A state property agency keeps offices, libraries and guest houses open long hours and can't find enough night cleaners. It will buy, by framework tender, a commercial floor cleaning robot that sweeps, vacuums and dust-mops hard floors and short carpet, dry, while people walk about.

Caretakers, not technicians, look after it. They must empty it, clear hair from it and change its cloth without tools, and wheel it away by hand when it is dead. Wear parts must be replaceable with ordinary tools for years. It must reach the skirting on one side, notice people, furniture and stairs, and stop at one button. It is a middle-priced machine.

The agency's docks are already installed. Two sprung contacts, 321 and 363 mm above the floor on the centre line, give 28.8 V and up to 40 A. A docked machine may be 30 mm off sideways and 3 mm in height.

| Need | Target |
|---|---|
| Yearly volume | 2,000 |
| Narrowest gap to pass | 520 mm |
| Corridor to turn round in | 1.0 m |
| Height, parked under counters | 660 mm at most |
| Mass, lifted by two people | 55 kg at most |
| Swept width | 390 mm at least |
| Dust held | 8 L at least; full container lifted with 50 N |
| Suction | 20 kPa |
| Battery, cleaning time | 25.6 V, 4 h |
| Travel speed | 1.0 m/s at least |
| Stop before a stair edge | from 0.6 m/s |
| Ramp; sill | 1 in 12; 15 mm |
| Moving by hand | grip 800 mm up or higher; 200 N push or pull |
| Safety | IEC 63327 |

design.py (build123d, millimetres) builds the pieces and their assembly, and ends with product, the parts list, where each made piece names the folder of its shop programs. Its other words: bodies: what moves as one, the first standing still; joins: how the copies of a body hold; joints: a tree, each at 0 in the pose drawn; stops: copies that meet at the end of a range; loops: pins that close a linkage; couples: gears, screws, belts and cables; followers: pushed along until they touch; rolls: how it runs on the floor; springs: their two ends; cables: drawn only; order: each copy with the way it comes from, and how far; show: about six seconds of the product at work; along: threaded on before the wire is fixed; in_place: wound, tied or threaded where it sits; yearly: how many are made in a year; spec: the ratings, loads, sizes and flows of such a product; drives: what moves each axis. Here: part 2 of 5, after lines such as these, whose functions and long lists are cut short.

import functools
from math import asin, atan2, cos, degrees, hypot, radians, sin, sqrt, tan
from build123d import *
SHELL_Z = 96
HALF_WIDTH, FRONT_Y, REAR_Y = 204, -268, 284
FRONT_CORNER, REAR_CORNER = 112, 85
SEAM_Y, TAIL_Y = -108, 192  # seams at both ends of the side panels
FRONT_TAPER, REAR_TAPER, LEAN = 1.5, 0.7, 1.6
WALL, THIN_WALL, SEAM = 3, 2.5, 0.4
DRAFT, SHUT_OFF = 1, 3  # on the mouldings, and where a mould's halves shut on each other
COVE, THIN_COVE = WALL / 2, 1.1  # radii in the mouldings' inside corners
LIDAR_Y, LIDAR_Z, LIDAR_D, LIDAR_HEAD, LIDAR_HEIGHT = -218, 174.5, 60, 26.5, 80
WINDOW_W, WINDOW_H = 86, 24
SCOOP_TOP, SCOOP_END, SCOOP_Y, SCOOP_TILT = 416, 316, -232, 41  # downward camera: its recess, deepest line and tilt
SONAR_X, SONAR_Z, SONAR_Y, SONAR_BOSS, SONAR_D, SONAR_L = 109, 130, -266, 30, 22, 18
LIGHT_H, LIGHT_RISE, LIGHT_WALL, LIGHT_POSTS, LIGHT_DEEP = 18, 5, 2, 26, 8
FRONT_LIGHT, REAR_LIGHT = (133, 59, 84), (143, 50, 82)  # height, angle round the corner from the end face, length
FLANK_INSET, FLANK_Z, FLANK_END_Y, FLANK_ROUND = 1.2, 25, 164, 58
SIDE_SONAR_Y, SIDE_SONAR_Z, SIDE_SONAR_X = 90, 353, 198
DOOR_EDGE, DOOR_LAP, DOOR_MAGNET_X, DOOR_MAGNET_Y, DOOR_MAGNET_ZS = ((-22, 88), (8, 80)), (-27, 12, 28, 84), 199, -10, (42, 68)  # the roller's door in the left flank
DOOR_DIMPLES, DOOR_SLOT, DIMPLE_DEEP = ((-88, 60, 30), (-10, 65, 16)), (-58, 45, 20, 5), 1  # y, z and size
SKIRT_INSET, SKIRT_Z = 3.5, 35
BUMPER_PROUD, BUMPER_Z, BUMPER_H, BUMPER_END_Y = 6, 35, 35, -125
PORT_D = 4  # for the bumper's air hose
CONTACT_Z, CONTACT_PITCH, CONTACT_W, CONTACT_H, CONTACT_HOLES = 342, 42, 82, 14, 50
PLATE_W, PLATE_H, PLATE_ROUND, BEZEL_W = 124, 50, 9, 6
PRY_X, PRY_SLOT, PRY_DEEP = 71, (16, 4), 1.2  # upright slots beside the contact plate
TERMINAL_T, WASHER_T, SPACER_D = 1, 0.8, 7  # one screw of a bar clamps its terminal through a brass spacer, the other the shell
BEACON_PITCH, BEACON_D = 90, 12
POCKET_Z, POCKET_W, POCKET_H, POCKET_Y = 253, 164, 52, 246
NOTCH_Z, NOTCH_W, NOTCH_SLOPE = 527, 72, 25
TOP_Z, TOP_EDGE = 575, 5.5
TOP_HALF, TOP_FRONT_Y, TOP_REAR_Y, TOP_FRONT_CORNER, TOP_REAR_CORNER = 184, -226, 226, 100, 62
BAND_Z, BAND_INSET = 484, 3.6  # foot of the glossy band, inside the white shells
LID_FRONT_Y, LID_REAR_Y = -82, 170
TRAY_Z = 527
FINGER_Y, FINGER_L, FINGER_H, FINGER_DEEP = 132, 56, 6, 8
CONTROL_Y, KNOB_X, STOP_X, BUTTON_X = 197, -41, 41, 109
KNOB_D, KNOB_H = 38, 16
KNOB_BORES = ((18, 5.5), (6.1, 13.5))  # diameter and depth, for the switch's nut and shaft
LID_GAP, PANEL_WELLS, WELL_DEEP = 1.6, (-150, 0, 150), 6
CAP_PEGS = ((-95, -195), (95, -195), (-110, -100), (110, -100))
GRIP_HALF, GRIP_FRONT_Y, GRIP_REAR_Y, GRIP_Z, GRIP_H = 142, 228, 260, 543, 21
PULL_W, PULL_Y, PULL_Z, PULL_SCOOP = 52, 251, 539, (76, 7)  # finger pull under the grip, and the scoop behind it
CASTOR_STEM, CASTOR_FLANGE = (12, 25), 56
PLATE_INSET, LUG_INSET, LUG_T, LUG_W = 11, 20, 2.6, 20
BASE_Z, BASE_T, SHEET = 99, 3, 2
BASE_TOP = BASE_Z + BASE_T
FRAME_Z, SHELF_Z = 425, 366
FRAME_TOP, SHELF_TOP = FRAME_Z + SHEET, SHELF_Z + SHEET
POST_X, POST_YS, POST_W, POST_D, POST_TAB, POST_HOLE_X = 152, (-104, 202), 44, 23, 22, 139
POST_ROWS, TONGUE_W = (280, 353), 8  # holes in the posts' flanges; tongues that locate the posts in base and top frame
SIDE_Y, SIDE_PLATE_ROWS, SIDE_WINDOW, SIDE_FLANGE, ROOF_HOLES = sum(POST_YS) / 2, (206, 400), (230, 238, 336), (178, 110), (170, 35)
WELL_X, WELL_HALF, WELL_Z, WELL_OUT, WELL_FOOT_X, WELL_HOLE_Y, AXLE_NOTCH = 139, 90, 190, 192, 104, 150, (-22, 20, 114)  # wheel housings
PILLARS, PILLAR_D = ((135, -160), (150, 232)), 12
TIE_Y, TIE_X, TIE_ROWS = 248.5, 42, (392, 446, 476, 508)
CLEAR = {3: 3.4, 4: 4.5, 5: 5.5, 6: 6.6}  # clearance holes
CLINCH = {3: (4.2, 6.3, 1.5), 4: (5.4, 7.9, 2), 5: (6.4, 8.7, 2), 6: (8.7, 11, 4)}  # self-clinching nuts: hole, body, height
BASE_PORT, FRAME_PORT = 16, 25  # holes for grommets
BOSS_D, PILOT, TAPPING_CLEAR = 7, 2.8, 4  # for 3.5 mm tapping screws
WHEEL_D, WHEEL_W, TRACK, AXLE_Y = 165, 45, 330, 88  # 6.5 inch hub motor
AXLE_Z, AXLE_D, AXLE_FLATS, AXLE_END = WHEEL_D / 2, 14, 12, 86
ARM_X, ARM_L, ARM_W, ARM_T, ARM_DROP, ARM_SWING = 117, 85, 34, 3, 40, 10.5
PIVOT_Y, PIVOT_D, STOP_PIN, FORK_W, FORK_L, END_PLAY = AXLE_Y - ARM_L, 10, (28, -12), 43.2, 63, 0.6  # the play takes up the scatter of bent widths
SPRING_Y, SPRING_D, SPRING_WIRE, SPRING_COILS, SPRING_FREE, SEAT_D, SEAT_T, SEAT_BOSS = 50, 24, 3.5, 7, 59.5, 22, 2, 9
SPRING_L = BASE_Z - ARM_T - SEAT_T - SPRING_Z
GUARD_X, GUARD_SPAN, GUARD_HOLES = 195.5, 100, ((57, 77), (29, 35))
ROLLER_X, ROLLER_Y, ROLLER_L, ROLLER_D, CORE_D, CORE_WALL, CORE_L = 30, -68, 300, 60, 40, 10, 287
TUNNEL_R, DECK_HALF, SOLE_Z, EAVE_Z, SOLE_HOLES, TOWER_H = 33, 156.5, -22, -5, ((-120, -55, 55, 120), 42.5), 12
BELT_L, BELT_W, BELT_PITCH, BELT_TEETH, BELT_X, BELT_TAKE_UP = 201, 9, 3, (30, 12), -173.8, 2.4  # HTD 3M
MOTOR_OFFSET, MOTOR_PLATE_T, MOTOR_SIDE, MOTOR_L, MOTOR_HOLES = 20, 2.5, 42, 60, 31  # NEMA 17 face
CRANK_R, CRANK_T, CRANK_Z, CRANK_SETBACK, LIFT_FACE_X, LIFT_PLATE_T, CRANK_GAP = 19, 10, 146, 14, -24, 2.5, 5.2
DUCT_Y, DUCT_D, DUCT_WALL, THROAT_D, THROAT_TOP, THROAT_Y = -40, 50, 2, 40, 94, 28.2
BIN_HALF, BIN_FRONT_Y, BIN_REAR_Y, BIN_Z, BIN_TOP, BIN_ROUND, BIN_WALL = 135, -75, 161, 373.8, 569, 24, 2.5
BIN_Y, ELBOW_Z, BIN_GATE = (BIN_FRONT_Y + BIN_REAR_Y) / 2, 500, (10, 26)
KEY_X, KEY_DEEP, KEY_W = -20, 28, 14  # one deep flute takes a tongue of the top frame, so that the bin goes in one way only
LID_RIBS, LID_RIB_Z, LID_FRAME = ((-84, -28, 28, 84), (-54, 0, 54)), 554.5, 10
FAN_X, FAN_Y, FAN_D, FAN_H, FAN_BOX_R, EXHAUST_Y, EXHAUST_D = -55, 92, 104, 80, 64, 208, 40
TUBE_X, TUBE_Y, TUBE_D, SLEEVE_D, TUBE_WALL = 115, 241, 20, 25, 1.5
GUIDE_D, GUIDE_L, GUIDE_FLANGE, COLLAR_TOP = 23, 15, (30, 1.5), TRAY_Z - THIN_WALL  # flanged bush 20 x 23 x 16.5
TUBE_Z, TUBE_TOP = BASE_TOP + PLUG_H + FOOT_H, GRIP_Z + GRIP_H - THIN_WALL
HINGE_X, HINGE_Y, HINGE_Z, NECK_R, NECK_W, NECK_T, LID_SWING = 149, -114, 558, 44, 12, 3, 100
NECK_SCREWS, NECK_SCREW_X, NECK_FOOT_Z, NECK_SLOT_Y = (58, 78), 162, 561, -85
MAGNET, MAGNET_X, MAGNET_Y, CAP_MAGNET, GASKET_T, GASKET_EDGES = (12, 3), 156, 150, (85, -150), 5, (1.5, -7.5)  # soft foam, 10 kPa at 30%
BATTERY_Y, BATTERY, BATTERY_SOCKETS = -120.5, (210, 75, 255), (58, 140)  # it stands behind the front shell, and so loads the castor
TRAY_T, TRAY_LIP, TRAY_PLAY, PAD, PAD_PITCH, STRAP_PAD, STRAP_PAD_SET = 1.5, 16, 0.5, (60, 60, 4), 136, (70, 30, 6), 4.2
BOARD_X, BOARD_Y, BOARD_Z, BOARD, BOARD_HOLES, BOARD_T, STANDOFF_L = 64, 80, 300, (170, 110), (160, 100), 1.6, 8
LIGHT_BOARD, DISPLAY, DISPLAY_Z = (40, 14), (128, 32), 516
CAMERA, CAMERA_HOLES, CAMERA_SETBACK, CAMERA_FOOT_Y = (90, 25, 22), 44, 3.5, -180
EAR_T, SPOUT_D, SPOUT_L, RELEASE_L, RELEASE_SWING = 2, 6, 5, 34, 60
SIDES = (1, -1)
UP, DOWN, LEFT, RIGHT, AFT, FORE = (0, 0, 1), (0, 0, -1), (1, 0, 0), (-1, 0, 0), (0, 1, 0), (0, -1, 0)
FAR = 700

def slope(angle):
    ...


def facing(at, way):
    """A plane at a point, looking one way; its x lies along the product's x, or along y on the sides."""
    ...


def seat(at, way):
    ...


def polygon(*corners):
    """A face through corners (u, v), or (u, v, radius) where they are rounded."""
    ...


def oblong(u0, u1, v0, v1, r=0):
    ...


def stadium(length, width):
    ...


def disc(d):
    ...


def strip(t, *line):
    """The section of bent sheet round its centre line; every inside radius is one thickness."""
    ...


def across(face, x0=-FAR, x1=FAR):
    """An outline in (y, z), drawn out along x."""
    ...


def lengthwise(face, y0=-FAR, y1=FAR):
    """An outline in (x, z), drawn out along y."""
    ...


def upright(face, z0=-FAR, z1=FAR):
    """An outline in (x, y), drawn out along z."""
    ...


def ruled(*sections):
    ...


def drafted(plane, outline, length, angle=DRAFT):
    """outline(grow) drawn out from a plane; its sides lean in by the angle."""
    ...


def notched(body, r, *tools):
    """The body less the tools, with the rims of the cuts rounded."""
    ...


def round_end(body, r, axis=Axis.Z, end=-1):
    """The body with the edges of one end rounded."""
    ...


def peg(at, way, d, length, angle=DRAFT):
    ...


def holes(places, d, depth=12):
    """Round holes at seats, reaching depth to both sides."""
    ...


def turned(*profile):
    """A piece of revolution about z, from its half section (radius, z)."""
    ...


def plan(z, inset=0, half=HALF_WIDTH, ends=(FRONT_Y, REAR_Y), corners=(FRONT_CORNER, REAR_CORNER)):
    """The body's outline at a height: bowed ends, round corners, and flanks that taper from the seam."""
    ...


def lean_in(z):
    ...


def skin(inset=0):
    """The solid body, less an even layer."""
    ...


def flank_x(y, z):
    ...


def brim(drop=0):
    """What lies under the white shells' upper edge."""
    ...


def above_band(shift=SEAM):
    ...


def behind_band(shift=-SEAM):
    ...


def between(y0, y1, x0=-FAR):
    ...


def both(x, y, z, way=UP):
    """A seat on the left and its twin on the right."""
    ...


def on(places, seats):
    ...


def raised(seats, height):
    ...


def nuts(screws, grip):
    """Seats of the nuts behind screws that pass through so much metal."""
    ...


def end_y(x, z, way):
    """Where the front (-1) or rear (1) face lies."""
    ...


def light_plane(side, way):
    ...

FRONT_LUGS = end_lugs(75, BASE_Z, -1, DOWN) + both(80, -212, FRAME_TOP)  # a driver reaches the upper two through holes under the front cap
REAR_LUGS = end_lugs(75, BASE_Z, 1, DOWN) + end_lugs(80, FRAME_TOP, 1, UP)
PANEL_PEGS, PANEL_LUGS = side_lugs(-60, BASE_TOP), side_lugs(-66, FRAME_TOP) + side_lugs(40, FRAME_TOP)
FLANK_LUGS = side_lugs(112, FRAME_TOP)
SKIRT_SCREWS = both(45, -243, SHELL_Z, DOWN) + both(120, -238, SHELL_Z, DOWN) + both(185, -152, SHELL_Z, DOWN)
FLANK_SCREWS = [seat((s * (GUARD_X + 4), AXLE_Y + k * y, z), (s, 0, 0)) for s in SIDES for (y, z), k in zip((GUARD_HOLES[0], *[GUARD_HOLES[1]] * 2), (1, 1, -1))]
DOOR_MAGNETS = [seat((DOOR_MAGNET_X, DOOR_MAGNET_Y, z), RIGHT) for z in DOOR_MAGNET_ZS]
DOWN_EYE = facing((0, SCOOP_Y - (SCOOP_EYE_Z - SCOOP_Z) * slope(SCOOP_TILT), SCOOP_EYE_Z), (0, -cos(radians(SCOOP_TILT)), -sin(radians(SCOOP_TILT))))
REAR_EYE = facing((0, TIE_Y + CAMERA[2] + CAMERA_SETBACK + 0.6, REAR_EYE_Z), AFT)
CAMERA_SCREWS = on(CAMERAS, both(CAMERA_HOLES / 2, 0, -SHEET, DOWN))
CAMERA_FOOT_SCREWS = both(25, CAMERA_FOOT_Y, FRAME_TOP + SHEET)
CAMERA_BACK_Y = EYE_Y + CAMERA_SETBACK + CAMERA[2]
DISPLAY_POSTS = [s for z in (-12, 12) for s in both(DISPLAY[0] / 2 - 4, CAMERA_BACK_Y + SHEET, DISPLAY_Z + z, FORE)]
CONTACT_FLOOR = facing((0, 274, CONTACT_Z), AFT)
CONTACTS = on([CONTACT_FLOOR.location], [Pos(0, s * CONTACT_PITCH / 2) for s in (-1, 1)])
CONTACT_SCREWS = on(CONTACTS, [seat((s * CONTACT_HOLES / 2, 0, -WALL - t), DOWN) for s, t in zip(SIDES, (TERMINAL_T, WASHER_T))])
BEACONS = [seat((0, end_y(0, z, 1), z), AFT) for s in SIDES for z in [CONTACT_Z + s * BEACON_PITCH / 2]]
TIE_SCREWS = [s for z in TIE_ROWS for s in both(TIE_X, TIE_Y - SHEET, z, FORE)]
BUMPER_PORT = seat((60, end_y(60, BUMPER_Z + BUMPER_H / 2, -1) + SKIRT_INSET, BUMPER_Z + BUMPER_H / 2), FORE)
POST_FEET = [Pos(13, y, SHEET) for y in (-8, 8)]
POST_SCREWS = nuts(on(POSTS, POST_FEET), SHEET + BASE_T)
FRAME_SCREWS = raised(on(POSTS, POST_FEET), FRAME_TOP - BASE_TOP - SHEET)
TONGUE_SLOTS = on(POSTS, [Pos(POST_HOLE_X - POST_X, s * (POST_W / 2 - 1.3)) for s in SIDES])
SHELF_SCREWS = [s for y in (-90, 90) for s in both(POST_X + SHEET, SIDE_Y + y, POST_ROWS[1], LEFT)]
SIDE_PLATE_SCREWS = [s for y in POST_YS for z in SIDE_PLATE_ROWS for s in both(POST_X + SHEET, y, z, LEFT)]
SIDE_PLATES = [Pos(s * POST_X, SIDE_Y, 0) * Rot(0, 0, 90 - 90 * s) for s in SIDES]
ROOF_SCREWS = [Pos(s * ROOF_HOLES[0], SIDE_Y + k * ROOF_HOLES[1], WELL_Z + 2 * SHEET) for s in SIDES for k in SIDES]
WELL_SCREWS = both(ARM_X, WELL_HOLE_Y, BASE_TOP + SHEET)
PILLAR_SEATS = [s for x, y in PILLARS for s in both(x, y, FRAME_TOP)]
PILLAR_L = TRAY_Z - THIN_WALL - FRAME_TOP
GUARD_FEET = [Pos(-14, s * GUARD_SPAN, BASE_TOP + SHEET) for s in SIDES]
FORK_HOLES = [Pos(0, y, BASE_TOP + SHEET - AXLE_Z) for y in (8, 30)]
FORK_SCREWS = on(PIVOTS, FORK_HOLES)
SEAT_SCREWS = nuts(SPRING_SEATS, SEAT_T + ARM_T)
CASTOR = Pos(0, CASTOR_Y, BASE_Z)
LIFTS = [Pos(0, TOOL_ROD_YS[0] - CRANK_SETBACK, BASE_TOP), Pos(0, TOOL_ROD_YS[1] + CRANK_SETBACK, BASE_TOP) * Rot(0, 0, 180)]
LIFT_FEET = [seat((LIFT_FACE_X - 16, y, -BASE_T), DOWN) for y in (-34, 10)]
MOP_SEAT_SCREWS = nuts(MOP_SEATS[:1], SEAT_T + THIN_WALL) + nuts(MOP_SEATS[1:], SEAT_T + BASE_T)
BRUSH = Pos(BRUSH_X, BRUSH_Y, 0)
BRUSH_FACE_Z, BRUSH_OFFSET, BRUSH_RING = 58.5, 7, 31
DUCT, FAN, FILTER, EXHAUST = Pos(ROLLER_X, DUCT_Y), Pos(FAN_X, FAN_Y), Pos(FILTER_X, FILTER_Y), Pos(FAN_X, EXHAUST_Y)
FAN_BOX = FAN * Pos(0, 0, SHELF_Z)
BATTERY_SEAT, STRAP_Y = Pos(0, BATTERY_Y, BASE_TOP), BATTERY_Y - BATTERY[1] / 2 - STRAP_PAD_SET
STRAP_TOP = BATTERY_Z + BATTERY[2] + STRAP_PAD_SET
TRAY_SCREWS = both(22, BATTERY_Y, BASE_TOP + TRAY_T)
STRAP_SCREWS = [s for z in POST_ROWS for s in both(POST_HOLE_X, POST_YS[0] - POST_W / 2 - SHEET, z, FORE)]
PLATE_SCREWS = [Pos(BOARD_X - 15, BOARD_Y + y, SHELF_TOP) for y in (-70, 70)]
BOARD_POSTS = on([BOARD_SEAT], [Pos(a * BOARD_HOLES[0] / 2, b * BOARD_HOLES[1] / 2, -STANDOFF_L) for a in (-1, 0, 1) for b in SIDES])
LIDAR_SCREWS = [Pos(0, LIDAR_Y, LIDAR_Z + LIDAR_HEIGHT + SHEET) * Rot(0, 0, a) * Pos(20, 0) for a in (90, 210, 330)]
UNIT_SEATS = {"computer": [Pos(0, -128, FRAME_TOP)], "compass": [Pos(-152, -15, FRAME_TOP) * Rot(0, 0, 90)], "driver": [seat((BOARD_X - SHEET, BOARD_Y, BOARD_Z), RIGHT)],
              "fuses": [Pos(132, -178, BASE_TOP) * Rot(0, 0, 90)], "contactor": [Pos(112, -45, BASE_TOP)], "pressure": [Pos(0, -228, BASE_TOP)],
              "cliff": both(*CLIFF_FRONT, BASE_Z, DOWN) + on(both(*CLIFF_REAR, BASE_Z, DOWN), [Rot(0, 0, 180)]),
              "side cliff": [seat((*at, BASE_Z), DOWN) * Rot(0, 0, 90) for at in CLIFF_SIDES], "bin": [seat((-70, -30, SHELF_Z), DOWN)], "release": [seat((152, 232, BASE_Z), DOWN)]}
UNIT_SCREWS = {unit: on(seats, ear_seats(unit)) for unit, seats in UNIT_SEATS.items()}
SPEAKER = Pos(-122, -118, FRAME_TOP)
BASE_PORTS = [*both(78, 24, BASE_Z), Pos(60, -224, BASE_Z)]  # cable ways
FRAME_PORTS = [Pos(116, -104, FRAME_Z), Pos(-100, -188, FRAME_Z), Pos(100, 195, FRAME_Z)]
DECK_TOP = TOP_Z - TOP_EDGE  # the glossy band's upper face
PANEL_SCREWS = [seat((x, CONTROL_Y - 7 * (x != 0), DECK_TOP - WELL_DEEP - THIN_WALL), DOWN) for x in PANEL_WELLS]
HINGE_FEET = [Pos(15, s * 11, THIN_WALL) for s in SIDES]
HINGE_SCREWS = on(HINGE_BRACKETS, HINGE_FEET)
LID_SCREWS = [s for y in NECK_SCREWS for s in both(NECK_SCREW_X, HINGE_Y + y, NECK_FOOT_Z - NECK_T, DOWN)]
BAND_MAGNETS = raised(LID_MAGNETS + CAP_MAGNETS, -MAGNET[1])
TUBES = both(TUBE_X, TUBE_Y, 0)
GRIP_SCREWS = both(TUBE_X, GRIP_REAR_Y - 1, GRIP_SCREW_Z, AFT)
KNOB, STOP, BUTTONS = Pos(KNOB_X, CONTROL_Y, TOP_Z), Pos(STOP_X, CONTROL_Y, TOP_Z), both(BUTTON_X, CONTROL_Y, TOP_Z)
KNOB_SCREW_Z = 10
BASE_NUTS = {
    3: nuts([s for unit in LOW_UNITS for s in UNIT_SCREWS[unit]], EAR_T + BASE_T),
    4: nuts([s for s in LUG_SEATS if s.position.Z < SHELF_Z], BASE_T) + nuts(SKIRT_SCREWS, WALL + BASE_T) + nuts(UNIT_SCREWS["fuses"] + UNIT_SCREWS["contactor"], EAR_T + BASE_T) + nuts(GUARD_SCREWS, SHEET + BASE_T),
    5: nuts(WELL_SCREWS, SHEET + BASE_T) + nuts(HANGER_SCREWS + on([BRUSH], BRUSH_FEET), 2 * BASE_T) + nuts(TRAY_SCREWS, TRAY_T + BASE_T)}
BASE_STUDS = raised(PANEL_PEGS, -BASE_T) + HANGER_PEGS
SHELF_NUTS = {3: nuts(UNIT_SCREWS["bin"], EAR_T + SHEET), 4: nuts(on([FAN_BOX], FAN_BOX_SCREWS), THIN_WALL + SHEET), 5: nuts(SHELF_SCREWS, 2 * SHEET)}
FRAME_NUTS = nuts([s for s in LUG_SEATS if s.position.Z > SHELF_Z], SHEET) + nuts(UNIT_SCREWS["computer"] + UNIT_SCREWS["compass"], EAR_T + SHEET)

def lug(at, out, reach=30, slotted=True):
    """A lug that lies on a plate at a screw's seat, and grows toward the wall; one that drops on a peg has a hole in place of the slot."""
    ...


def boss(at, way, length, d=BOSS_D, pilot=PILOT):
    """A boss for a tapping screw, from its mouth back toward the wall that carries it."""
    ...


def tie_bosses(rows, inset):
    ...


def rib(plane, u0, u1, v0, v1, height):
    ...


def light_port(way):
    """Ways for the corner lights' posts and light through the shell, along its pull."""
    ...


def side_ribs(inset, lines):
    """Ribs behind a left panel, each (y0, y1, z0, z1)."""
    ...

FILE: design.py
@functools.cache
def make_side_panel_left():
    with BuildPart() as panel:
        add(skin(0) - skin(WALL))
        add(side_ribs(0, [(-98, -96, 112, 490), (-34, -32, 125, 500), (-104, 15, 200, 202), (-104, 35, 310, 312), (-104, 120, 468, 470)]))
        add(above_band() & brim() & between(SEAM_Y, TAIL_Y, 0), mode=Mode.INTERSECT)
        add([lug(at, LEFT) & skin(1.5) for at in PANEL_LUGS[::2]] + [lug(PANEL_PEGS[0], LEFT, slotted=False) & skin(1.5)])
    return panel.part


def make_side_panel_right():
    return mirror(make_side_panel_left(), Plane.YZ)


@functools.cache
def plain_flank():
    with BuildPart() as flank:
        add(skin(FLANK_INSET))
        add(peg((SIDE_SONAR_X - 7, SIDE_SONAR_Y, SIDE_SONAR_Z), LEFT, SONAR_BOSS + 2, 7, 12))
        add(skin(FLANK_INSET + WALL), mode=Mode.SUBTRACT)
        add([peg((GUARD_X, at.position.Y, at.position.Z), LEFT, 13, 4.6, -3) for at in FLANK_SCREWS[:3]])
        add([peg(at.position, LEFT, 8.6, 6, -3) for at in FLANK_SCREWS[:3]], mode=Mode.SUBTRACT)
        holes(FLANK_SCREWS[:3], CLEAR[4])
        outline = polygon((SEAM_Y, FLANK_Z + 6), (SEAM_Y + 25, FLANK_Z, 40), (FLANK_END_Y, FLANK_Z, FLANK_ROUND), (FLANK_END_Y, SHELL_Z + 5), (TAIL_Y, SHELL_Z + 5), (TAIL_Y, TOP_Z), (SEAM_Y, TOP_Z))
        add(across(outline, 0), mode=Mode.INTERSECT)
        add([above_band(0), behind_band(0)], mode=Mode.SUBTRACT)
        add(lug(FLANK_LUGS[0], LEFT) & skin(FLANK_INSET + 1.5))
        add(peg((SIDE_SONAR_X + 1, SIDE_SONAR_Y, SIDE_SONAR_Z), RIGHT, SONAR_D + 0.3, 12, 0.55), mode=Mode.SUBTRACT)
    return flank.part


def door_region(grow=0):
    (y0, z0), (y1, z1) = DOOR_EDGE
    return across(polygon((-FAR, 0), (y1 + grow, 0), (y1 + grow, z1 + grow, 8), (y0 + grow, z0 + grow, 4), (y0 + grow, SHELL_Z + 2), (-FAR, SHELL_Z + 2)), 0)


def make_flank_left():
    with BuildPart() as flank:
        add(plain_flank())
        add((skin(FLANK_INSET + 1) - skin(FLANK_INSET + 2 * WALL)) & across(oblong(*DOOR_LAP, 5), 0))  # the door's seat
        add([peg(at.position, RIGHT, MAGNET[0] + 4.6, 2 * MAGNET[1] + 2) for at in DOOR_MAGNETS])
        add(door_region() - skin(FLANK_INSET + WALL + 0.1), mode=Mode.SUBTRACT)
        holes(DOOR_MAGNETS, MAGNET[0] + 0.3, 2 * MAGNET[1])
    return flank.part


def make_flank_right():
    return mirror(plain_flank(), Plane.YZ)


def make_roller_door():
    """Two magnets sink into cups in the flank, and hold it."""
    face = lambda y, z: Plane((flank_x(y, z) - FLANK_INSET - DIMPLE_DEEP, y, z), x_dir=(-slope(REAR_TAPER), 1, 0), z_dir=(1, slope(REAR_TAPER), slope(LEAN)))
    with BuildPart() as door:
        add(plain_flank() & door_region(-SEAM))
        add([peg(at.position, LEFT, MAGNET[0] - 0.4, 2, 0) for at in DOOR_MAGNETS])
        add([drafted(face(y, z), lambda g: disc(d - 6 + 2 * g), 2, -70) for y, z, d in DOOR_DIMPLES], mode=Mode.SUBTRACT)
        add(drafted(face(*DOOR_SLOT[:2]), lambda g: stadium(DOOR_SLOT[2] + 2 * g, DOOR_SLOT[3] + 2 * g), 2, -10), mode=Mode.SUBTRACT)
    return door.part


def bezel_outline(grow=0):
    return stadium(CONTACT_W + 2 * (BEZEL_W + grow), CONTACT_H + 2 * (BEZEL_W + grow))


def plate_outline(grow=0):
    return oblong(-PLATE_W / 2 - grow, PLATE_W / 2 + grow, -PLATE_H / 2 - grow, PLATE_H / 2 + grow, PLATE_ROUND + grow)


def rear_recesses(inset):
    floor = facing((0, POCKET_Y - inset, POCKET_Z), AFT)
    pocket = ruled(*[floor.offset(d) * oblong(-POCKET_W / 2 - w, POCKET_W / 2 + w, -POCKET_H / 2 - h, POCKET_H / 2 + h, 7 + h) for d in (0, 50) for w, h in [(0.6 * inset + 0.54 * d, 0.8 * inset + 0.2 * d)]])
    pocket = round_end(pocket, THIN_COVE + inset, Axis.Y, 0) - drafted(floor.offset(-1), lambda g: oblong(-17 + inset - g, 17 - inset + g, -60, -POCKET_H / 2 + 2 - inset + g, 2), 29, 2)  # a nose in its roof
    recesses = [drafted(Plane(at).offset(-inset), lambda g: outline(g + inset + 0.2), 12, -2) for at, outline in [(CONTACT_FLOOR.location, plate_outline), *[(at, bezel_outline) for at in CONTACTS]]]
    return pocket, recesses[0].fuse(*recesses[1:])


def rear_body(inset):
    return skin(inset).cut(*rear_recesses(inset))


def make_rear_shell():
    with BuildPart() as shell:
        add(rear_body(0))
        add(notched(skin(WALL), THIN_COVE, *rear_recesses(WALL)), mode=Mode.SUBTRACT)
        add(behind_band(), mode=Mode.INTERSECT)
        add([lug(at, AFT) & skin(1.5) for at in REAR_LUGS] + tie_bosses(TIE_ROWS[:2], 0))
        add(light_port(1), mode=Mode.SUBTRACT)
        extrude(REAR_EYE * stadium(WINDOW_W, WINDOW_H), 2 * WALL, both=True, mode=Mode.SUBTRACT)
        holes(CONTACT_SCREWS[::2], SPACER_D + 0.3, 6)
        holes(CONTACT_SCREWS[1::2], CLEAR[4], 6)
        holes(BEACONS, BEACON_D + 0.1, 5)
        for at in both(PRY_X, end_y(PRY_X, CONTACT_Z, 1) - PRY_DEEP, CONTACT_Z, AFT):
            extrude(at * Rot(0, 0, 90) * stadium(*PRY_SLOT), WALL, mode=Mode.SUBTRACT)
    return shell.part


def make_rear_band():
    with BuildPart() as band:
        add(skin(FLANK_INSET) - skin(FLANK_INSET + WALL))
        add(between(TAIL_Y + SEAM, FAR) & upright(oblong(-FAR, FAR, -FAR, FAR), SHELF_Z), mode=Mode.INTERSECT)
        add([above_band(0), behind_band(0)], mode=Mode.SUBTRACT)
        add(tie_bosses(TIE_ROWS[2:3], FLANK_INSET))
    return band.part


def make_rear_strip():
    flare = 40 * slope(NOTCH_SLOPE)
    with BuildPart() as strip_:
        add(skin(0) - skin(WALL))
        add(above_band() & brim() & between(TAIL_Y + SEAM, FAR), mode=Mode.INTERSECT)
        add(lengthwise(polygon((-NOTCH_W / 2, NOTCH_Z, 4), (NOTCH_W / 2, NOTCH_Z, 4), (NOTCH_W / 2 + flare, NOTCH_Z + 40), (-NOTCH_W / 2 - flare, NOTCH_Z + 40))), mode=Mode.SUBTRACT)  # finger notch
        add(tie_bosses(TIE_ROWS[3:], 0))
    return strip_.part


def make_skirt():
    with BuildPart() as skirt:
        add(skin(SKIRT_INSET) - skin(SKIRT_INSET + WALL))
        add(upright(oblong(-FAR, FAR, -FAR, SEAM_Y - SEAM), SKIRT_Z, BASE_Z), mode=Mode.INTERSECT)
        add((skin(FLANK_INSET + WALL + 0.3) - skin(SKIRT_INSET + WALL)) & upright(oblong(-FAR, FAR, SEAM_Y - 2, SEAM_Y + 3), SKIRT_Z, BASE_Z))  # tongues behind the flank and the door
        for at in SKIRT_SCREWS:  # ears under the base
            x, y = at.position.X, at.position.Y
            ear = Pos(x, y) * Rot(0, 0, degrees(atan2(y - LIDAR_Y / 2 + 40, x / 4)))
            wedge = lengthwise(polygon((0, BASE_Z), (0, SHELL_Z - 1), (24, SKIRT_Z + 10), (40, SKIRT_Z + 10), (40, BASE_Z)))
            gussets = [rib(Plane.XY.offset(SHELL_Z + 1), -2, 39, s * 7 - 1.1, s * 7 + 1.1, -50) & wedge for s in SIDES]
            add([ear * solid & skin(SKIRT_INSET + 1.5) for solid in (upright(Pos(15, 0) * stadium(48, 18), SHELL_Z, BASE_Z), *gussets)])
        holes(SKIRT_SCREWS, CLEAR[4])
        with Locations(*FRONT_LUGS[:2]):  # room for the front shell's lugs
            Box(LUG_W + 4, 50, 7, mode=Mode.SUBTRACT)
        holes([BUMPER_PORT], PORT_D)
    return skirt.part


def bumper_body(inset):
    return upright(Pos(0, 0, -BUMPER_Z) * plan(BUMPER_Z, inset - BUMPER_PROUD), BUMPER_Z + inset, BUMPER_Z + BUMPER_H - inset)


def make_bumper():
    """Bonded to the skirt, it shuts in an air chamber that works the pressure switch."""
    with BuildPart() as bumper:
        add(bumper_body(0))
        fillet(bumper.edges().group_by(Axis.Z)[0] + bumper.edges().group_by(Axis.Z)[-1], 1.5)
        add(between(-FAR, BUMPER_END_Y), mode=Mode.INTERSECT)
        add([skin(SKIRT_INSET), bumper_body(THIN_WALL) & between(-FAR, BUMPER_END_Y - THIN_WALL)], mode=Mode.SUBTRACT)
    return bumper.part


@functools.cache
def make_window():
    with BuildPart() as window:
        extrude(stadium(WINDOW_W - 0.2, WINDOW_H - 0.2), -WALL)
        with BuildSketch():  # apertures for the colour lens, the depth lens and the projector
            with Locations((-17, 0)):
                Circle(7)
            with Locations((-2, 0)):
                Circle(5)
            with Locations((12, 0)):
                RectangleRounded(7, 6, 1)
        extrude(amount=-WALL, mode=Mode.SUBTRACT)
    return window.part


def corner_skin(way, proud):
    """The skin under a corner light, seen from that light."""
    return light_plane(1, way).location.inverse() * skin(-proud)


def lens_block(way, less):
    length = (REAR_LIGHT if way > 0 else FRONT_LIGHT)[2]
    return drafted(Plane.XY.offset(-16), lambda g: stadium(length + 0.6 - 2 * less + 2 * g, LIGHT_H + 0.6 - 2 * less + 2 * g), 24)


def light_lens(way):
    with BuildPart() as lens:
        add(lens_block(way, 0) & corner_skin(way, LIGHT_WALL))
        add(lens_block(way, 3) & corner_skin(way, LIGHT_RISE))
        add([corner_skin(way, 0), lens_block(way, 3 + LIGHT_WALL) & corner_skin(way, LIGHT_RISE - LIGHT_WALL)], mode=Mode.SUBTRACT)
        add([boss((s * LIGHT_POSTS / 2, 0, -LIGHT_DEEP), UP, LIGHT_DEEP + 3, 4.4, 1.7) for s in SIDES])
    return lens.part


@functools.cache
def make_front_lens():
    return light_lens(-1)


@functools.cache
def make_rear_lens():
    return light_lens(1)


def make_contact_plate():
    with BuildPart() as plate:
        extrude(plate_outline(), WALL)
        for side in SIDES:
            extrude(Pos(0, side * CONTACT_PITCH / 2) * bezel_outline(SEAM), WALL, mode=Mode.SUBTRACT)
    return plate.part


@functools.cache
def make_contact_bezel():
    with BuildPart() as bezel:
        extrude(bezel_outline(), WALL)
        extrude(bezel_outline(0.2 - BEZEL_W), WALL, mode=Mode.SUBTRACT)
    return bezel.part


CONTACT_T, CONTACT_THREAD, CONTACT_BEVEL = 8, 5.5, 1.5


@functools.cache
def make_contact_bar():
    with BuildPart() as bar:
        extrude(stadium(CONTACT_W, CONTACT_H), CONTACT_T)
        chamfer(bar.edges().group_by(Axis.Z)[-1], CONTACT_BEVEL)
        holes(both(CONTACT_HOLES / 2, 0, 0), 4, CONTACT_THREAD)  # M4
        holes(both(CONTACT_HOLES / 2, 0, 0), 3.3, CONTACT_THREAD + 1.3)
    return bar.part


# ======== Top


def top_plan(z, inset=0):
    return plan(z, inset, TOP_HALF, (TOP_FRONT_Y, TOP_REAR_Y), (TOP_FRONT_CORNER, TOP_REAR_CORNER))

def band_body(inset):
    """The glossy band with the handle's tray behind it, the finger recesses and the screws' wells."""
    foot = BAND_INSET + lean_in(BAND_Z)
    low = plan(BAND_Z, foot + inset, ends=(FRONT_Y, TOP_REAR_Y + 18), corners=(FRONT_CORNER, TOP_REAR_CORNER + 18))
    body = ruled(low, top_plan(DECK_TOP, 0.5 + inset))
    tray = skin(BAND_INSET + 0.8 + inset) & upright(oblong(-FAR, FAR, 90 + inset, FAR), TRAY_Z - 22, TRAY_Z - inset)
    if inset:
        body = round_end(body & upright(oblong(-FAR, FAR, -FAR, FAR), 0, DECK_TOP - inset), THIN_COVE).fuse(round_end(tray, THIN_COVE))
    else:
        whole = body.fuse(tray).solid()
        body = whole.fillet(THIN_COVE - 0.2, new_edges(body, tray, combined=whole).group_by(Axis.Z)[-1])  # at the flanks the tray is a ledge of 1
    wells = [peg((s * PILLARS[0][0], PILLARS[0][1], TRAY_Z - inset), UP, 13 + 2 * inset, 50, -1.5) for s in SIDES]
    wells += [peg((p.position.X, p.position.Y, DECK_TOP - WELL_DEEP - inset), UP, 10 + 2 * inset, 12, -3) for p in PANEL_SCREWS]
    x = TOP_HALF - (FINGER_Y - SEAM_Y) * slope(REAR_TAPER)
    wells += [drafted(Plane.XY.offset(DECK_TOP - FINGER_H - inset), lambda g: Pos(s * (x + 10), FINGER_Y) * oblong(-10 - FINGER_DEEP - inset - g, 10 + FINGER_DEEP + inset + g, -FINGER_L / 2 - inset - g, FINGER_L / 2 + inset + g, 5 + inset + g), 12, -3) for s in SIDES]
    wells = [round_end(well, THIN_COVE + inset, end=0) for well in wells]
    return notched(body, THIN_COVE, *wells) if inset else body.cut(*wells)


def band_foot(lift=0):
    """What lies under the glossy band's lower edge."""
    return brim(5 - lift) & upright(oblong(-FAR, FAR, -FAR, FAR), 0, TRAY_Z - 7 + lift)


def bin_outline(grow=0):
    return oblong(-BIN_HALF - grow, BIN_HALF + grow, BIN_FRONT_Y - grow, BIN_REAR_Y + grow, BIN_ROUND + grow)


def make_top_band():
    """Moulded in a smoked, translucent grade: the display behind it shows only when it is lit."""
    with BuildPart() as band:
        add(band_body(0))
        add([band_body(THIN_WALL), band_foot()], mode=Mode.SUBTRACT)
        with BuildSketch(Plane.XY.offset(DECK_TOP + 1)):  # under the lid and the panel
            add(bin_outline(2))
            for s in SIDES:
                add(oblong(s * (BIN_HALF - 15), s * (NECK_SCREW_X + 10), NECK_SLOT_Y, HINGE_Y + NECK_SCREWS[1] + 12, 3))
                add(oblong(s * 16, s * (BUTTON_X + 18), CONTROL_Y - 16, CONTROL_Y + 16, 8))
            with Locations(*CAP_PEGS):
                Circle(2.15)
        extrude(amount=-THIN_WALL - 2, mode=Mode.SUBTRACT)
        holes(HINGE_SCREWS, CLEAR[4], 4)
        holes(BAND_MAGNETS, MAGNET[0] + 0.2, 4)
        holes(PANEL_SCREWS, TAPPING_CLEAR, 4)
        holes(raised(PILLAR_SEATS, PILLAR_L), CLEAR[5], 4)
        holes(raised(TUBES, TRAY_Z), GUIDE_FLANGE[0] + 0.4, 4)
        holes(raised(FRONT_LUGS[2:], DECK_TOP - FRAME_TOP), 9, 4)  # for the driver
    return band.part


def top_piece(y0, y1, rim0, rim1):
    """A piece of the top between two seams: a plate with a rim, which runs from rim0 to rim1 inside."""
    span = lambda a, b: drafted(Plane.XY.offset(DECK_TOP), lambda g: oblong(-FAR, FAR, a - g, b + g), 2 * TOP_EDGE)
    with BuildPart() as piece:
        add(drafted(Plane.XY.offset(DECK_TOP), lambda g: top_plan(0, -g), TOP_EDGE))
        fillet(piece.edges().group_by(Axis.Z)[-1], 1.2)
        add(span(y0, y1), mode=Mode.INTERSECT)
        add(drafted(Plane.XY.offset(DECK_TOP), lambda g: top_plan(0, THIN_WALL - g), TOP_EDGE - THIN_WALL) & span(rim0, rim1), mode=Mode.SUBTRACT)
    return piece.part


UNDER_TOP = Plane.XY.offset(TOP_Z - THIN_WALL + 0.5)


def make_front_cap():
    seam = LID_FRONT_Y - LID_GAP
    with BuildPart() as cap:
        add(top_piece(-FAR, seam, -FAR, seam - 2))
        add([rib(UNDER_TOP, x - 0.7, x + 0.7, TOP_FRONT_Y + 12, seam - 8, DECK_TOP - UNDER_TOP.origin.Z) for x in (-60, 0, 60)])
        for x, y in CAP_PEGS:
            add(peg((x, y, UNDER_TOP.origin.Z), DOWN, 4, 6, 0))
            add(Solid.make_cone(2, 1.4, 1.5, facing((x, y, UNDER_TOP.origin.Z - 6), DOWN)))
    return cap.part


def lid_relief():
    """Room for the lid to swing past the front cap."""
    y, top = LID_FRONT_Y + 3, TOP_Z - THIN_WALL
    return across(polygon((-FAR, top), (-FAR, top - 10), (y + 10 * slope(SHUT_OFF), top - 10), (y, top)))


def make_lid():
    with BuildPart() as lid:
        add(top_piece(LID_FRONT_Y, LID_REAR_Y, -FAR, LID_REAR_Y - 2))
        add(lid_relief(), mode=Mode.SUBTRACT)
        deep, inset, (xs, ys) = LID_RIB_Z - UNDER_TOP.origin.Z, LID_FRAME + 0.75, LID_RIBS  # a frame and ribs against the vacuum
        add(drafted(UNDER_TOP, lambda g: bin_outline(g - LID_FRAME), deep, 0.6) - drafted(UNDER_TOP, lambda g: bin_outline(g - LID_FRAME - 1.5), deep, -0.6))
        add([rib(UNDER_TOP, x - 0.75, x + 0.75, BIN_FRONT_Y + inset, BIN_REAR_Y - inset, deep) for x in xs])
        add([rib(UNDER_TOP, inset - BIN_HALF, BIN_HALF - inset, BIN_Y + y - 0.75, BIN_Y + y + 0.75, deep) for y in ys])
        add([boss((p.position.X, p.position.Y, NECK_FOOT_Z), UP, TOP_Z - 0.5 - NECK_FOOT_Z) for p in LID_SCREWS])
    return lid.part


def make_control_panel():
    with BuildPart() as panel:
        add(top_piece(LID_REAR_Y + 0.6, FAR, LID_REAR_Y + 2.6, FAR))
        add([boss((p.position.X, p.position.Y, DECK_TOP - WELL_DEEP), UP, WELL_DEEP + TOP_EDGE - 0.5) for p in PANEL_SCREWS])
        holes([KNOB], 10.2)
        holes([KNOB * Pos(10.5, 0)], 3.1)  # the mode switch's peg
        holes([STOP], 16.2)
        holes(BUTTONS, 19.2)
    return panel.part


def make_knob():
    with BuildPart() as knob:
        add(turned((0, 0), (KNOB_D / 2 - 0.5, 0), (KNOB_D / 2, 0.5), (KNOB_D / 2, KNOB_H - 1.5), (KNOB_D / 2 - 1.5, KNOB_H), (0, KNOB_H)))
        for d, depth in KNOB_BORES:
            holes([Pos()], d, depth)
        add(peg((0, 0, KNOB_SCREW_Z - 1), AFT, 4, KNOB_D, 0), mode=Mode.SUBTRACT)  # M4 set screw
    return knob.part


def neck_start():
    """The angle of the gooseneck's spoke: at the end of the lid's swing it meets the edge of its slot."""
    y, z = NECK_SLOT_Y - HINGE_Y, DECK_TOP - THIN_WALL - HINGE_Z
    return degrees(atan2(z, y) - asin(NECK_W / 2 / hypot(y, z))) - LID_SWING


@functools.cache
def make_gooseneck_left():
    top, y0, y1 = NECK_FOOT_Z - HINGE_Z, NECK_SCREWS[0] - 8, NECK_SCREWS[1] + 8
    with BuildPart() as neck:
        with BuildSketch(Plane.YZ):
            with BuildLine():
                arc = CenterArc((0, 0), NECK_R, neck_start(), -14 - neck_start())
            SlotArc(arc, NECK_W)
            with Locations(Rot(0, 0, neck_start()) * Pos(NECK_R / 2, 0)):
                SlotCenterToCenter(NECK_R, NECK_W)
            Circle(NECK_W / 2 + 2)
            add(polygon((NECK_R - 3, top - 20, 2), (y1, top - 20, 4), (y1, top - 2 * NECK_T), (NECK_R - 3, top - 2 * NECK_T)))
            Circle(4, mode=Mode.SUBTRACT)
        extrude(amount=-NECK_T)
        add(lengthwise(strip(NECK_T, (-NECK_T / 2, top - 12), (-NECK_T / 2, top - NECK_T / 2), (NECK_SCREW_X - HINGE_X + 7, top - NECK_T / 2)), y0, y1))
        holes([Pos(NECK_SCREW_X - HINGE_X, y, top) for y in NECK_SCREWS], TAPPING_CLEAR, 5)
    return neck.part


def make_gooseneck_right():
    return mirror(make_gooseneck_left(), Plane.YZ)


@functools.cache
def make_hinge_bracket():
    drop = DECK_TOP - THIN_WALL - HINGE_Z
    with BuildPart() as bracket:
        add(lengthwise(strip(SHEET, (SHEET / 2, -drop - 9), (SHEET / 2, -SHEET / 2), (22, -SHEET / 2)), -19, 19))
        holes(HINGE_FEET, CLINCH[4][0], 6)
        holes([seat((0, 0, -drop), LEFT)], 5.1, 3)
    return bracket.part


def make_lid_gasket():
    with BuildPart() as gasket:
        extrude(bin_outline(GASKET_EDGES[0]), -GASKET_T)
        extrude(bin_outline(GASKET_EDGES[1]), -GASKET_T, mode=Mode.SUBTRACT)
    return gasket.part


def grip_body(inset):
    outline = lambda g: oblong(-GRIP_HALF - g, GRIP_HALF + g, GRIP_FRONT_Y - g, GRIP_REAR_Y + g, 14 + g)
    body = drafted(Plane.XY.offset(GRIP_Z - inset), lambda g: outline(g - inset), GRIP_H, 1.5)
    return body.fillet(4.5 - inset, body.edges().group_by(Axis.Z)[-1])


def pull_scoop():
    half, deep = PULL_SCOOP[0] / 2, PULL_SCOOP[1]
    return lengthwise(polygon((-half - 1, GRIP_Z - 1), (half + 1, GRIP_Z - 1), (half - deep, GRIP_Z + deep, 4), (deep - half, GRIP_Z + deep, 4)), PULL_Y + 4)


def make_grip():
    with BuildPart() as grip:
        add(grip_body(0))
        add(grip_body(THIN_WALL), mode=Mode.SUBTRACT)
        roof = Plane.XY.offset(TUBE_TOP + 0.5)
        inner = [rib(roof, x - 0.8, x + 0.8, GRIP_FRONT_Y, GRIP_REAR_Y, -16) for x in (-80, -45, 45, 80)]
        r = TUBE_D / 2 + 2.7
        socket = turned((0, 0.5), (r + 2, 0.5), (r + 2, 0), (r, 0, THIN_COVE), (r - 0.3, -17.5), (0, -17.5))
        for s in SIDES:
            inner += [Pos(s * TUBE_X, TUBE_Y, TUBE_TOP) * socket, rib(roof, s * TUBE_X - 2, s * TUBE_X + 2, TUBE_Y, GRIP_REAR_Y, -12)]
        add([solid & grip_body(1) for solid in inner])
        add(rib(roof, -PULL_W / 2, PULL_W / 2, PULL_Y - 1, PULL_Y + 1, PULL_Z - roof.origin.Z))
        fillet(grip.edges(Select.NEW), THIN_COVE)
        add(pull_scoop(), mode=Mode.SUBTRACT)
        add([peg((s * TUBE_X, TUBE_Y, TUBE_TOP), DOWN, TUBE_D + 0.3, 20, -0.55) for s in SIDES], mode=Mode.SUBTRACT)
        for at in GRIP_SCREWS:
            add([peg(at.position, FORE, TAPPING_CLEAR, 12, 0), peg(at.position, AFT, 7, 4, 0)], mode=Mode.SUBTRACT)
    return grip.part


# ======== Frame


def clinch_holes(seats, thread, depth=3.5):
    holes(seats, CLINCH[thread][0], depth)


def tongue_slots():
    with Locations(*TONGUE_SLOTS):
        Box(TONGUE_W + 0.4, 3, 2 * FAR, mode=Mode.SUBTRACT)


def make_base():
    reach = WHEEL_D / 2 + 3.5
    with BuildPart() as base:
        extrude(plan(BASE_Z, PLATE_INSET), BASE_T)
        with BuildSketch(Plane.XY.offset(BASE_Z)):
            for s in SIDES:
                add(oblong(s * WELL_X, s * 230, AXLE_Y - reach, AXLE_Y + reach, 5))  # wheel
                add(oblong(s * (AXLE_END - 12), s * 160, AXLE_Y + AXLE_NOTCH[0], AXLE_Y + AXLE_NOTCH[1], 12))  # its axle
            add(oblong(ROLLER_X + BELT_X - 14, ROLLER_X - DECK_HALF + MOTOR_L + 3, ROLLER_Y - 14, ROLLER_Y + MOTOR_OFFSET + 29, 4))  # roller motor
            with Locations(*[p * Pos(LIFT_FACE_X + CRANK_GAP + CRANK_T + 2.5, CRANK_SETBACK, -BASE_TOP) for p in LIFTS]):
                RectangleRounded(9, 26, 3)  # lift links
            with Locations(BRUSH * Pos(BRUSH_OFFSET, 0) * Rot(0, 0, 225) * Pos(15, 0)):
                SlotOverall(71, 41)  # side brush motor
            with Locations(DUCT):
                Circle(DUCT_D / 2 + 2)
        extrude(amount=BASE_T, mode=Mode.SUBTRACT)
        tongue_slots()
        for thread, seats in BASE_NUTS.items():
            clinch_holes(seats, thread)
        holes(BASE_STUDS, 4)
        holes(FORK_SCREWS + raised(TUBES, BASE_Z), CLEAR[6])
        holes([CASTOR], CASTOR_STEM[0] + 0.5)
        holes(on(LIFTS, LIFT_FEET) + POST_SCREWS, CLEAR[5])
        holes(SEAT_SCREWS[2:], PAN_HEADS[3.5][0] + 0.4)  # these heads locate the forks
        holes(MOP_SEAT_SCREWS[1:], TAPPING_CLEAR)
        holes(UNIT_SEATS["cliff"] + UNIT_SEATS["side cliff"], SPOUT_D + 0.2)
        holes(BASE_PORTS, BASE_PORT)
    return base.part


@functools.cache
def make_post():
    height, y, t = FRAME_Z - BASE_TOP, (POST_W - SHEET) / 2, SHEET / 2
    with BuildPart() as post:
        add(upright(strip(SHEET, (-POST_D, -y), (-t, -y), (-t, y), (-POST_D, y)), 3 * SHEET, height - 3 * SHEET))
        add(lengthwise(strip(SHEET, (POST_TAB, t), (-t, t), (-t, height - t), (POST_TAB, height - t)), -16, 16))
        for s in SIDES:
            add(upright(Pos(POST_HOLE_X - POST_X, s * y) * oblong(-TONGUE_W / 2, TONGUE_W / 2, -t, t), -SHEET, height + SHEET))
        clinch_holes(POST_FEET + raised(POST_FEET, height - SHEET), 5)
        clinch_holes([seat((POST_HOLE_X - POST_X, s * y, z - BASE_TOP), AFT) for s in SIDES for z in POST_ROWS], 5)
        clinch_holes([seat((0, 0, z - BASE_TOP), LEFT) for z in SIDE_PLATE_ROWS], 5)
    return post.part


@functools.cache
def make_side_plate():
    """Its flange takes the wheel's load from the housing's roof."""
    half, (low, high), (window, sill, lintel), t = (POST_YS[1] - POST_YS[0]) / 2, SIDE_PLATE_ROWS, SIDE_WINDOW, SHEET / 2
    with BuildPart() as plate:
        with BuildSketch(Plane.YZ):
            add(oblong(-half - 16, half + 16, WELL_Z + 3 * SHEET, high + 12, 6))
            add(oblong(-window / 2, window / 2, sill, lintel, 25), mode=Mode.SUBTRACT)  # to reach the plugs
        extrude(amount=SHEET)
        add(lengthwise(strip(SHEET, (t, low), (t, WELL_Z + 3 * t), (SIDE_FLANGE[0] - POST_X, WELL_Z + 3 * t)), -SIDE_FLANGE[1] / 2, SIDE_FLANGE[1] / 2))
        holes(on([SIDE_PLATES[0].inverse()], SIDE_PLATE_SCREWS[::2] + SHELF_SCREWS[::2] + ROOF_SCREWS[:2]), CLEAR[5], 3)
    return plate.part


@functools.cache
def make_wheel_housing_left():
    """It shuts the tyre off from the electrics, and carries the base where the fork stands."""
    t, (front, rear, top) = SHEET / 2, AXLE_NOTCH
    x, y0, y1 = WELL_X - t, AXLE_Y - WELL_HALF, AXLE_Y + WELL_HALF
    with BuildPart() as housing:
        add(lengthwise(strip(SHEET, (WELL_FOOT_X, BASE_TOP + t), (x, BASE_TOP + t), (x, WELL_Z + t), (WELL_OUT, WELL_Z + t)), y0 + 3 * SHEET, y1 - 3 * SHEET))
        add(upright(strip(SHEET, (WELL_OUT, y0 + t), (x, y0 + t), (x, y1 - t), (WELL_OUT, y1 - t)), BASE_TOP + 3 * SHEET, WELL_Z - 2 * SHEET))
        for y in (y0, y1 - SHEET):
            add(lengthwise(oblong(WELL_X + 2 * SHEET, WELL_OUT, BASE_TOP + 0.5, WELL_Z), y, y + SHEET))
        add(across(oblong(AXLE_Y + front, AXLE_Y + rear, 0, top, 5)), mode=Mode.SUBTRACT)
        holes(FORK_SCREWS[:2], CLEAR[6], 3)
        holes(WELL_SCREWS[:1], CLEAR[5], 3)
        clinch_holes(raised(ROOF_SCREWS[:2], -SHEET), 5)
    return housing.part


def make_wheel_housing_right():
    return mirror(make_wheel_housing_left(), Plane.YZ)


def fan_box_outline(grow=0):
    """Round the fan, and drawn out to the exhaust pipe."""
    big, small, span = FAN_BOX_R + grow, EXHAUST_D / 2 + 6 + grow, EXHAUST_Y - FAN_Y
    return Rot(0, 0, 90) * belt_outline(big, small, span)


def belt_outline(big, small, span):
    """Two circles along x and the tangents between them."""
    a = asin((big - small) / span)
    p, q = (big * sin(a), big * cos(a)), (span + small * sin(a), small * cos(a))
    return Face(Wire([Edge.make_line((p[0], -p[1]), (q[0], -q[1])), Edge.make_three_point_arc((q[0], -q[1]), (span + small, 0), q),
                      Edge.make_line(q, p), Edge.make_three_point_arc(p, (-big, 0), (p[0], -p[1]))]))


def make_shelf():
    front, rear, t = POST_YS[0] + POST_W / 2, POST_YS[1] - POST_W / 2, SHEET / 2
    z, back = SHELF_Z + t, BATTERY_Y + BATTERY[1] / 2 + t
    with BuildPart() as shelf:
        extrude(Plane.XY.offset(SHELF_Z) * oblong(2 * SHEET - POST_X, POST_X - 2 * SHEET, front + 3 * SHEET, rear - 3 * SHEET), SHEET)
        extrude(FAN_BOX * polygon((-64, 0), (64, 0), (64, 104, 10), (20, EXHAUST_Y - FAN_Y + 34, 20), (-20, EXHAUST_Y - FAN_Y + 34, 20), (-64, 104, 10)), SHEET)  # roof of the fan box's tail
        add(lengthwise(strip(SHEET, (t - POST_X, POST_ROWS[1] - 9), (t - POST_X, z), (POST_X - t, z), (POST_X - t, POST_ROWS[1] - 9)), front + 10, rear - 10))
        add(across(strip(SHEET, (back, POST_ROWS[1] - 9), (back, z), (0, z)), -100, 100))  # the battery leans on this flange
        for thread, seats in SHELF_NUTS.items():
            clinch_holes(seats, thread)
        holes(PLATE_SCREWS, CLEAR[4])
        holes(UNIT_SEATS["bin"], SPOUT_D + 0.2)
        holes([DUCT * Pos(0, 0, z)], DUCT_D + 0.4)
        holes([FAN_BOX], DUCT_D)
        holes([Pos(*BIN_GATE, z)], 6)  # clears the stub of the bin's gate
    return shelf.part


def make_top_frame():
    with BuildPart() as frame:
        extrude(plan(FRAME_Z, PLATE_INSET + lean_in(FRAME_Z)), SHEET)
        with BuildSketch(Plane.XY.offset(FRAME_Z)):
            add(bin_outline(-1))
            add(oblong(KEY_X - KEY_W / 2, KEY_X + KEY_W / 2, BIN_FRONT_Y - 10, BIN_FRONT_Y + KEY_DEEP - 4, 6), mode=Mode.SUBTRACT)
            add(oblong(-52, 52, FRONT_Y, CAMERA_BACK_Y + 7, 4))  # downward camera
            add(oblong(-94, 94, FRONT_Y, FRONT_LUGS[2].position.Y - 9, 4))  # the front shell's lugs
            add(oblong(-58, 58, TIE_Y - 12, REAR_Y, 4))  # rear camera
        extrude(amount=SHEET, mode=Mode.SUBTRACT)
        tongue_slots()
        clinch_holes(FRAME_NUTS, 4)
        holes(FRAME_SCREWS + PILLAR_SEATS, CLEAR[5])
        holes(CAMERA_FOOT_SCREWS, CLEAR[4])
        holes(raised(TUBES, FRAME_Z), SLEEVE_D + 0.3)
        holes(FRAME_PORTS, FRAME_PORT)
        holes([SPEAKER], 42)
    return frame.part


def make_board_plate():
    x, z, half = BOARD_X - SHEET / 2, SHELF_Z - SHEET / 2, BOARD[0] / 2 + 3
    with BuildPart() as plate:
        add(lengthwise(strip(SHEET, (x, BOARD_Z - BOARD[1] / 2 - 5), (x, z), (BOARD_X - 24, z)), BOARD_Y - half, BOARD_Y + half))
        clinch_holes(BOARD_POSTS, 3)
        clinch_holes(nuts(UNIT_SCREWS["driver"], EAR_T + SHEET) + nuts(PLATE_SCREWS, 2 * SHEET), 4)
    return plate.part


def make_camera_bracket():
    y, z = CAMERA_BACK_Y + SHEET / 2, FRAME_TOP + SHEET / 2
    with BuildPart() as bracket:
        add(across(strip(SHEET, (y, DISPLAY_Z), (y, z), (CAMERA_FOOT_Y + 9, z)), -36, 36))
        add(lengthwise(oblong(-DISPLAY[0] / 2 - 3, DISPLAY[0] / 2 + 3, DISPLAY_Z - 19, DISPLAY_Z + 19, 4), CAMERA_BACK_Y, CAMERA_BACK_Y + SHEET))
        holes(CAMERA_SCREWS[:2], CLEAR[3], 3)
        holes(CAMERA_FOOT_SCREWS, CLEAR[4], 3)
        clinch_holes(DISPLAY_POSTS, 3)
    return bracket.part


def make_down_camera_bracket():
    back, z = DOWN_EYE.offset(-CAMERA_SETBACK - CAMERA[2] - SHEET / 2), FRAME_Z - SHEET / 2
    tip, knee = back.origin + back.y_dir * 10, back.origin - back.y_dir * 17
    with BuildPart() as bracket:
        add(across(strip(SHEET, (tip.Y, tip.Z), (knee.Y, knee.Z), (knee.Y + (z - knee.Z) / slope(SCOOP_TILT), z), (CAMERA_FOOT_Y + 9, z)), -36, 36))
        holes(CAMERA_SCREWS[2:4], CLEAR[3], 3)
        clinch_holes(nuts(CAMERA_FOOT_SCREWS, 3 * SHEET), 4)
    return bracket.part


def make_tie_plate():
    with BuildPart() as plate:
        add(lengthwise(oblong(-TIE_X - 9, TIE_X + 9, TIE_ROWS[0] - 9, TIE_ROWS[-1] + 9, 6), TIE_Y - SHEET, TIE_Y))
        holes(TIE_SCREWS, TAPPING_CLEAR, 3)
        holes(CAMERA_SCREWS[4:], CLEAR[3], 3)
        holes([seat((0, TIE_Y, BEACONS[0].position.Z), FORE)], 14)  # the upper dock receiver's lead
    return plate.part


PILLAR_THREAD = 10


def make_pillar():
    r, deep = PILLAR_D / 2, PILLAR_THREAD + 3
    end = [(0, deep + 1.2), (2.1, deep), (2.1, PILLAR_THREAD), (2.5, PILLAR_THREAD), (2.5, 0), (r - 0.5, 0), (r, 0.5)]  # M5
    return turned(*end, *[(x, PILLAR_L - z) for x, z in end[::-1]])


@functools.cache
def make_wheel_guard():
    """It serves on both sides; one upper hole stays empty."""
    t, top = SHEET / 2, BASE_TOP + SHEET / 2
    (y0, z0), (y1, z1) = GUARD_HOLES
    half = [(y1 + 5, z1 - 7, 6), (y0 + 8, z0 - 3, 6), (y0 + 8, SHELL_Z - 8, 3), (GUARD_SPAN + 10, SHELL_Z - 8, 3), (GUARD_SPAN + 10, top - 3 * t)]
    with BuildPart() as guard:
        add(across(polygon(*half, *[(-c[0], *c[1:]) for c in half[::-1]]), -SHEET, 0))
        for s in SIDES:
            add(lengthwise(strip(SHEET, (-t, SHELL_Z), (-t, top), (-20, top)), s * GUARD_SPAN - 10, s * GUARD_SPAN + 10))
        holes(GUARD_FEET, CLEAR[4], 3)
        clinch_holes([seat((0, s * y, z), LEFT) for y, z in GUARD_HOLES for s in SIDES], 4)
    return guard.part


def make_battery_tray():
    t, (x, y) = TRAY_T / 2, ((size + TRAY_T) / 2 + TRAY_PLAY for size in BATTERY[:2])
    with BuildPart() as tray:
        add(across(strip(TRAY_T, (-y, TRAY_LIP), (-y, t), (y, t), (y, TRAY_LIP)), 6 - x, x - 6))
        add(lengthwise(strip(TRAY_T, (-x, TRAY_LIP), (-x, t), (x, t), (x, TRAY_LIP)), 6 - y, y - 6))
        holes(on([BATTERY_SEAT.inverse()], TRAY_SCREWS), CLEAR[5], 3)
    return tray.part

def make_battery_strap():
    """It clamps the battery to the shelf, holds it down, and carries the lidar."""
    t = SHEET / 2
    x, y, foot, (low, high) = BATTERY[0] / 2 + 3, STRAP_Y - t, POST_YS[0] - POST_W / 2 - t, POST_ROWS
    with BuildPart() as strap:
        half = [(POST_HOLE_X + 10, foot), (x, foot), (x, y)]
        add(upright(strip(SHEET, *half, *[(-a, b) for a, b in half[::-1]]), low - 9, high + 9))
        add(across(strip(SHEET, (y, high), (y, STRAP_TOP + t), (y + 44, STRAP_TOP + t)), -40, 40))
        add(across(strip(SHEET, (y, low), (y, LIDAR_Z + LIDAR_HEIGHT + t), (LIDAR_Y - 24, LIDAR_Z + LIDAR_HEIGHT + t)), -32, 32))
        holes(STRAP_SCREWS, CLEAR[5], 3)
        holes(LIDAR_SCREWS, CLEAR[3], 3)
    return strap.part


def pad_outline(length, width, _):
    return [(a * length / 2, b * width / 2, 4) for a, b in ((-1, -1), (1, -1), (1, 1), (-1, 1))]


@functools.cache
def make_strap_pad():
    with BuildPart() as pad:
        extrude(polygon(*pad_outline(*STRAP_PAD)), STRAP_PAD[2])
    return pad.part


def make_battery_pad():
    with BuildPart() as pad:
        extrude(polygon(*pad_outline(*PAD)), PAD[2])
    return pad.part


# ======== Suspension


@functools.cache
def make_fork():
    """It holds the spring's upper seat too, so that the wheel is preloaded on the bench."""
    x, top, (y, z) = (FORK_W - ARM_T) / 2, BASE_Z - AXLE_Z - ARM_T / 2, STOP_PIN
    with BuildPart() as fork:
        add(lengthwise(strip(ARM_T, (-x, z - 11), (-x, top), (x, top), (x, z - 11))))
        add(across(polygon((-14, 30), (-14, -12, 8), (y - 8, z - 11, 8), (y + 12, z - 11, 8), (FORK_L, 0, 8), (FORK_L, 30))), mode=Mode.INTERSECT)
        holes([seat((0, *pin), LEFT) for pin in ((0, 0), STOP_PIN)], PIVOT_D, FORK_W)
        clinch_holes(raised(FORK_HOLES, -SHEET - BASE_T), 6)
        holes([Pos(0, SPRING_Y, top)], TAPPING_CLEAR, 3)
    return fork.part


def axle_section(play=0):
    return (disc(AXLE_D + play) & oblong(-20, 20, -(AXLE_FLATS + play) / 2, (AXLE_FLATS + play) / 2)).face()


@functools.cache
def make_swing_arm():
    x, low = (ARM_W - ARM_T) / 2, ARM_T / 2 - ARM_DROP
    with BuildPart() as arm:
        add(lengthwise(strip(ARM_T, (-x, 10), (-x, low), (x, low), (x, 10))))
        heel = 2 * ARM_T + 3 - ARM_DROP
        add(across(polygon((12, -50), (ARM_L - 12, -50), (ARM_L - 12, heel, 2), (ARM_L + 13, -10, 10), (ARM_L + 13, 10, 10), (ARM_L - 8, 10, 8), (ARM_L - 19, -2, 8),
                           (16, 3, 8), (7, 10, 8), (-11, 10, 9), (-11, -9, 9), (12, heel, 2))), mode=Mode.INTERSECT)
        holes([seat((0, 0, 0), LEFT)], PIVOT_D + 2, ARM_W)  # bushes
        play = round(hypot(*STOP_PIN) * radians(ARM_SWING), 1)
        holes([Rot(-ARM_SWING / 2, 0, 0) * seat((0, *STOP_PIN), LEFT)], PIVOT_D + play, ARM_W)  # the stop pin sets the ride height and ends the bump
        add(across(Pos(ARM_L, 0) * axle_section(0.2)), mode=Mode.SUBTRACT)
        holes([Pos(0, SPRING_Y, low)], TAPPING_CLEAR, 3)
    return arm.part


PIN_D, PIN_L, PIN_HEAD, PIN_HEAD_H, PIN_GROOVE = PIVOT_D - 0.04, FORK_W + END_PLAY + 3.1, 14, 2, (8, 1.05)  # groove for DIN 6799 8


def make_pivot_pin():
    r, head, root, z = PIN_D / 2, PIN_HEAD / 2, PIN_GROOVE[0] / 2, -FORK_W - END_PLAY
    return turned((0, PIN_HEAD_H), (head - 0.4, PIN_HEAD_H), (head, PIN_HEAD_H - 0.4), (head, 0), (r, 0), (r, z), (root, z), (root, z - PIN_GROOVE[1]), (r, z - PIN_GROOVE[1]),
                  (r, 0.6 - PIN_L), (r - 0.6, -PIN_L), (0, -PIN_L))


SLEEVE_OD, SLEEVE_BORE, SLEEVE_L = 20, 14.5, ARM_W - 2 * ARM_T - 0.5  # the axle's nut draws the arm's sides in on to it


def make_axle_sleeve():
    half = SLEEVE_L / 2
    return turned((SLEEVE_BORE / 2, -half), (SLEEVE_OD / 2 - 0.4, -half), (SLEEVE_OD / 2, 0.4 - half), (SLEEVE_OD / 2, half - 0.4), (SLEEVE_OD / 2 - 0.4, half), (SLEEVE_BORE / 2, half))


def make_spring():  # the room that its coils take
    return pipe(SPRING_D, SPRING_WIRE, SPRING_L)
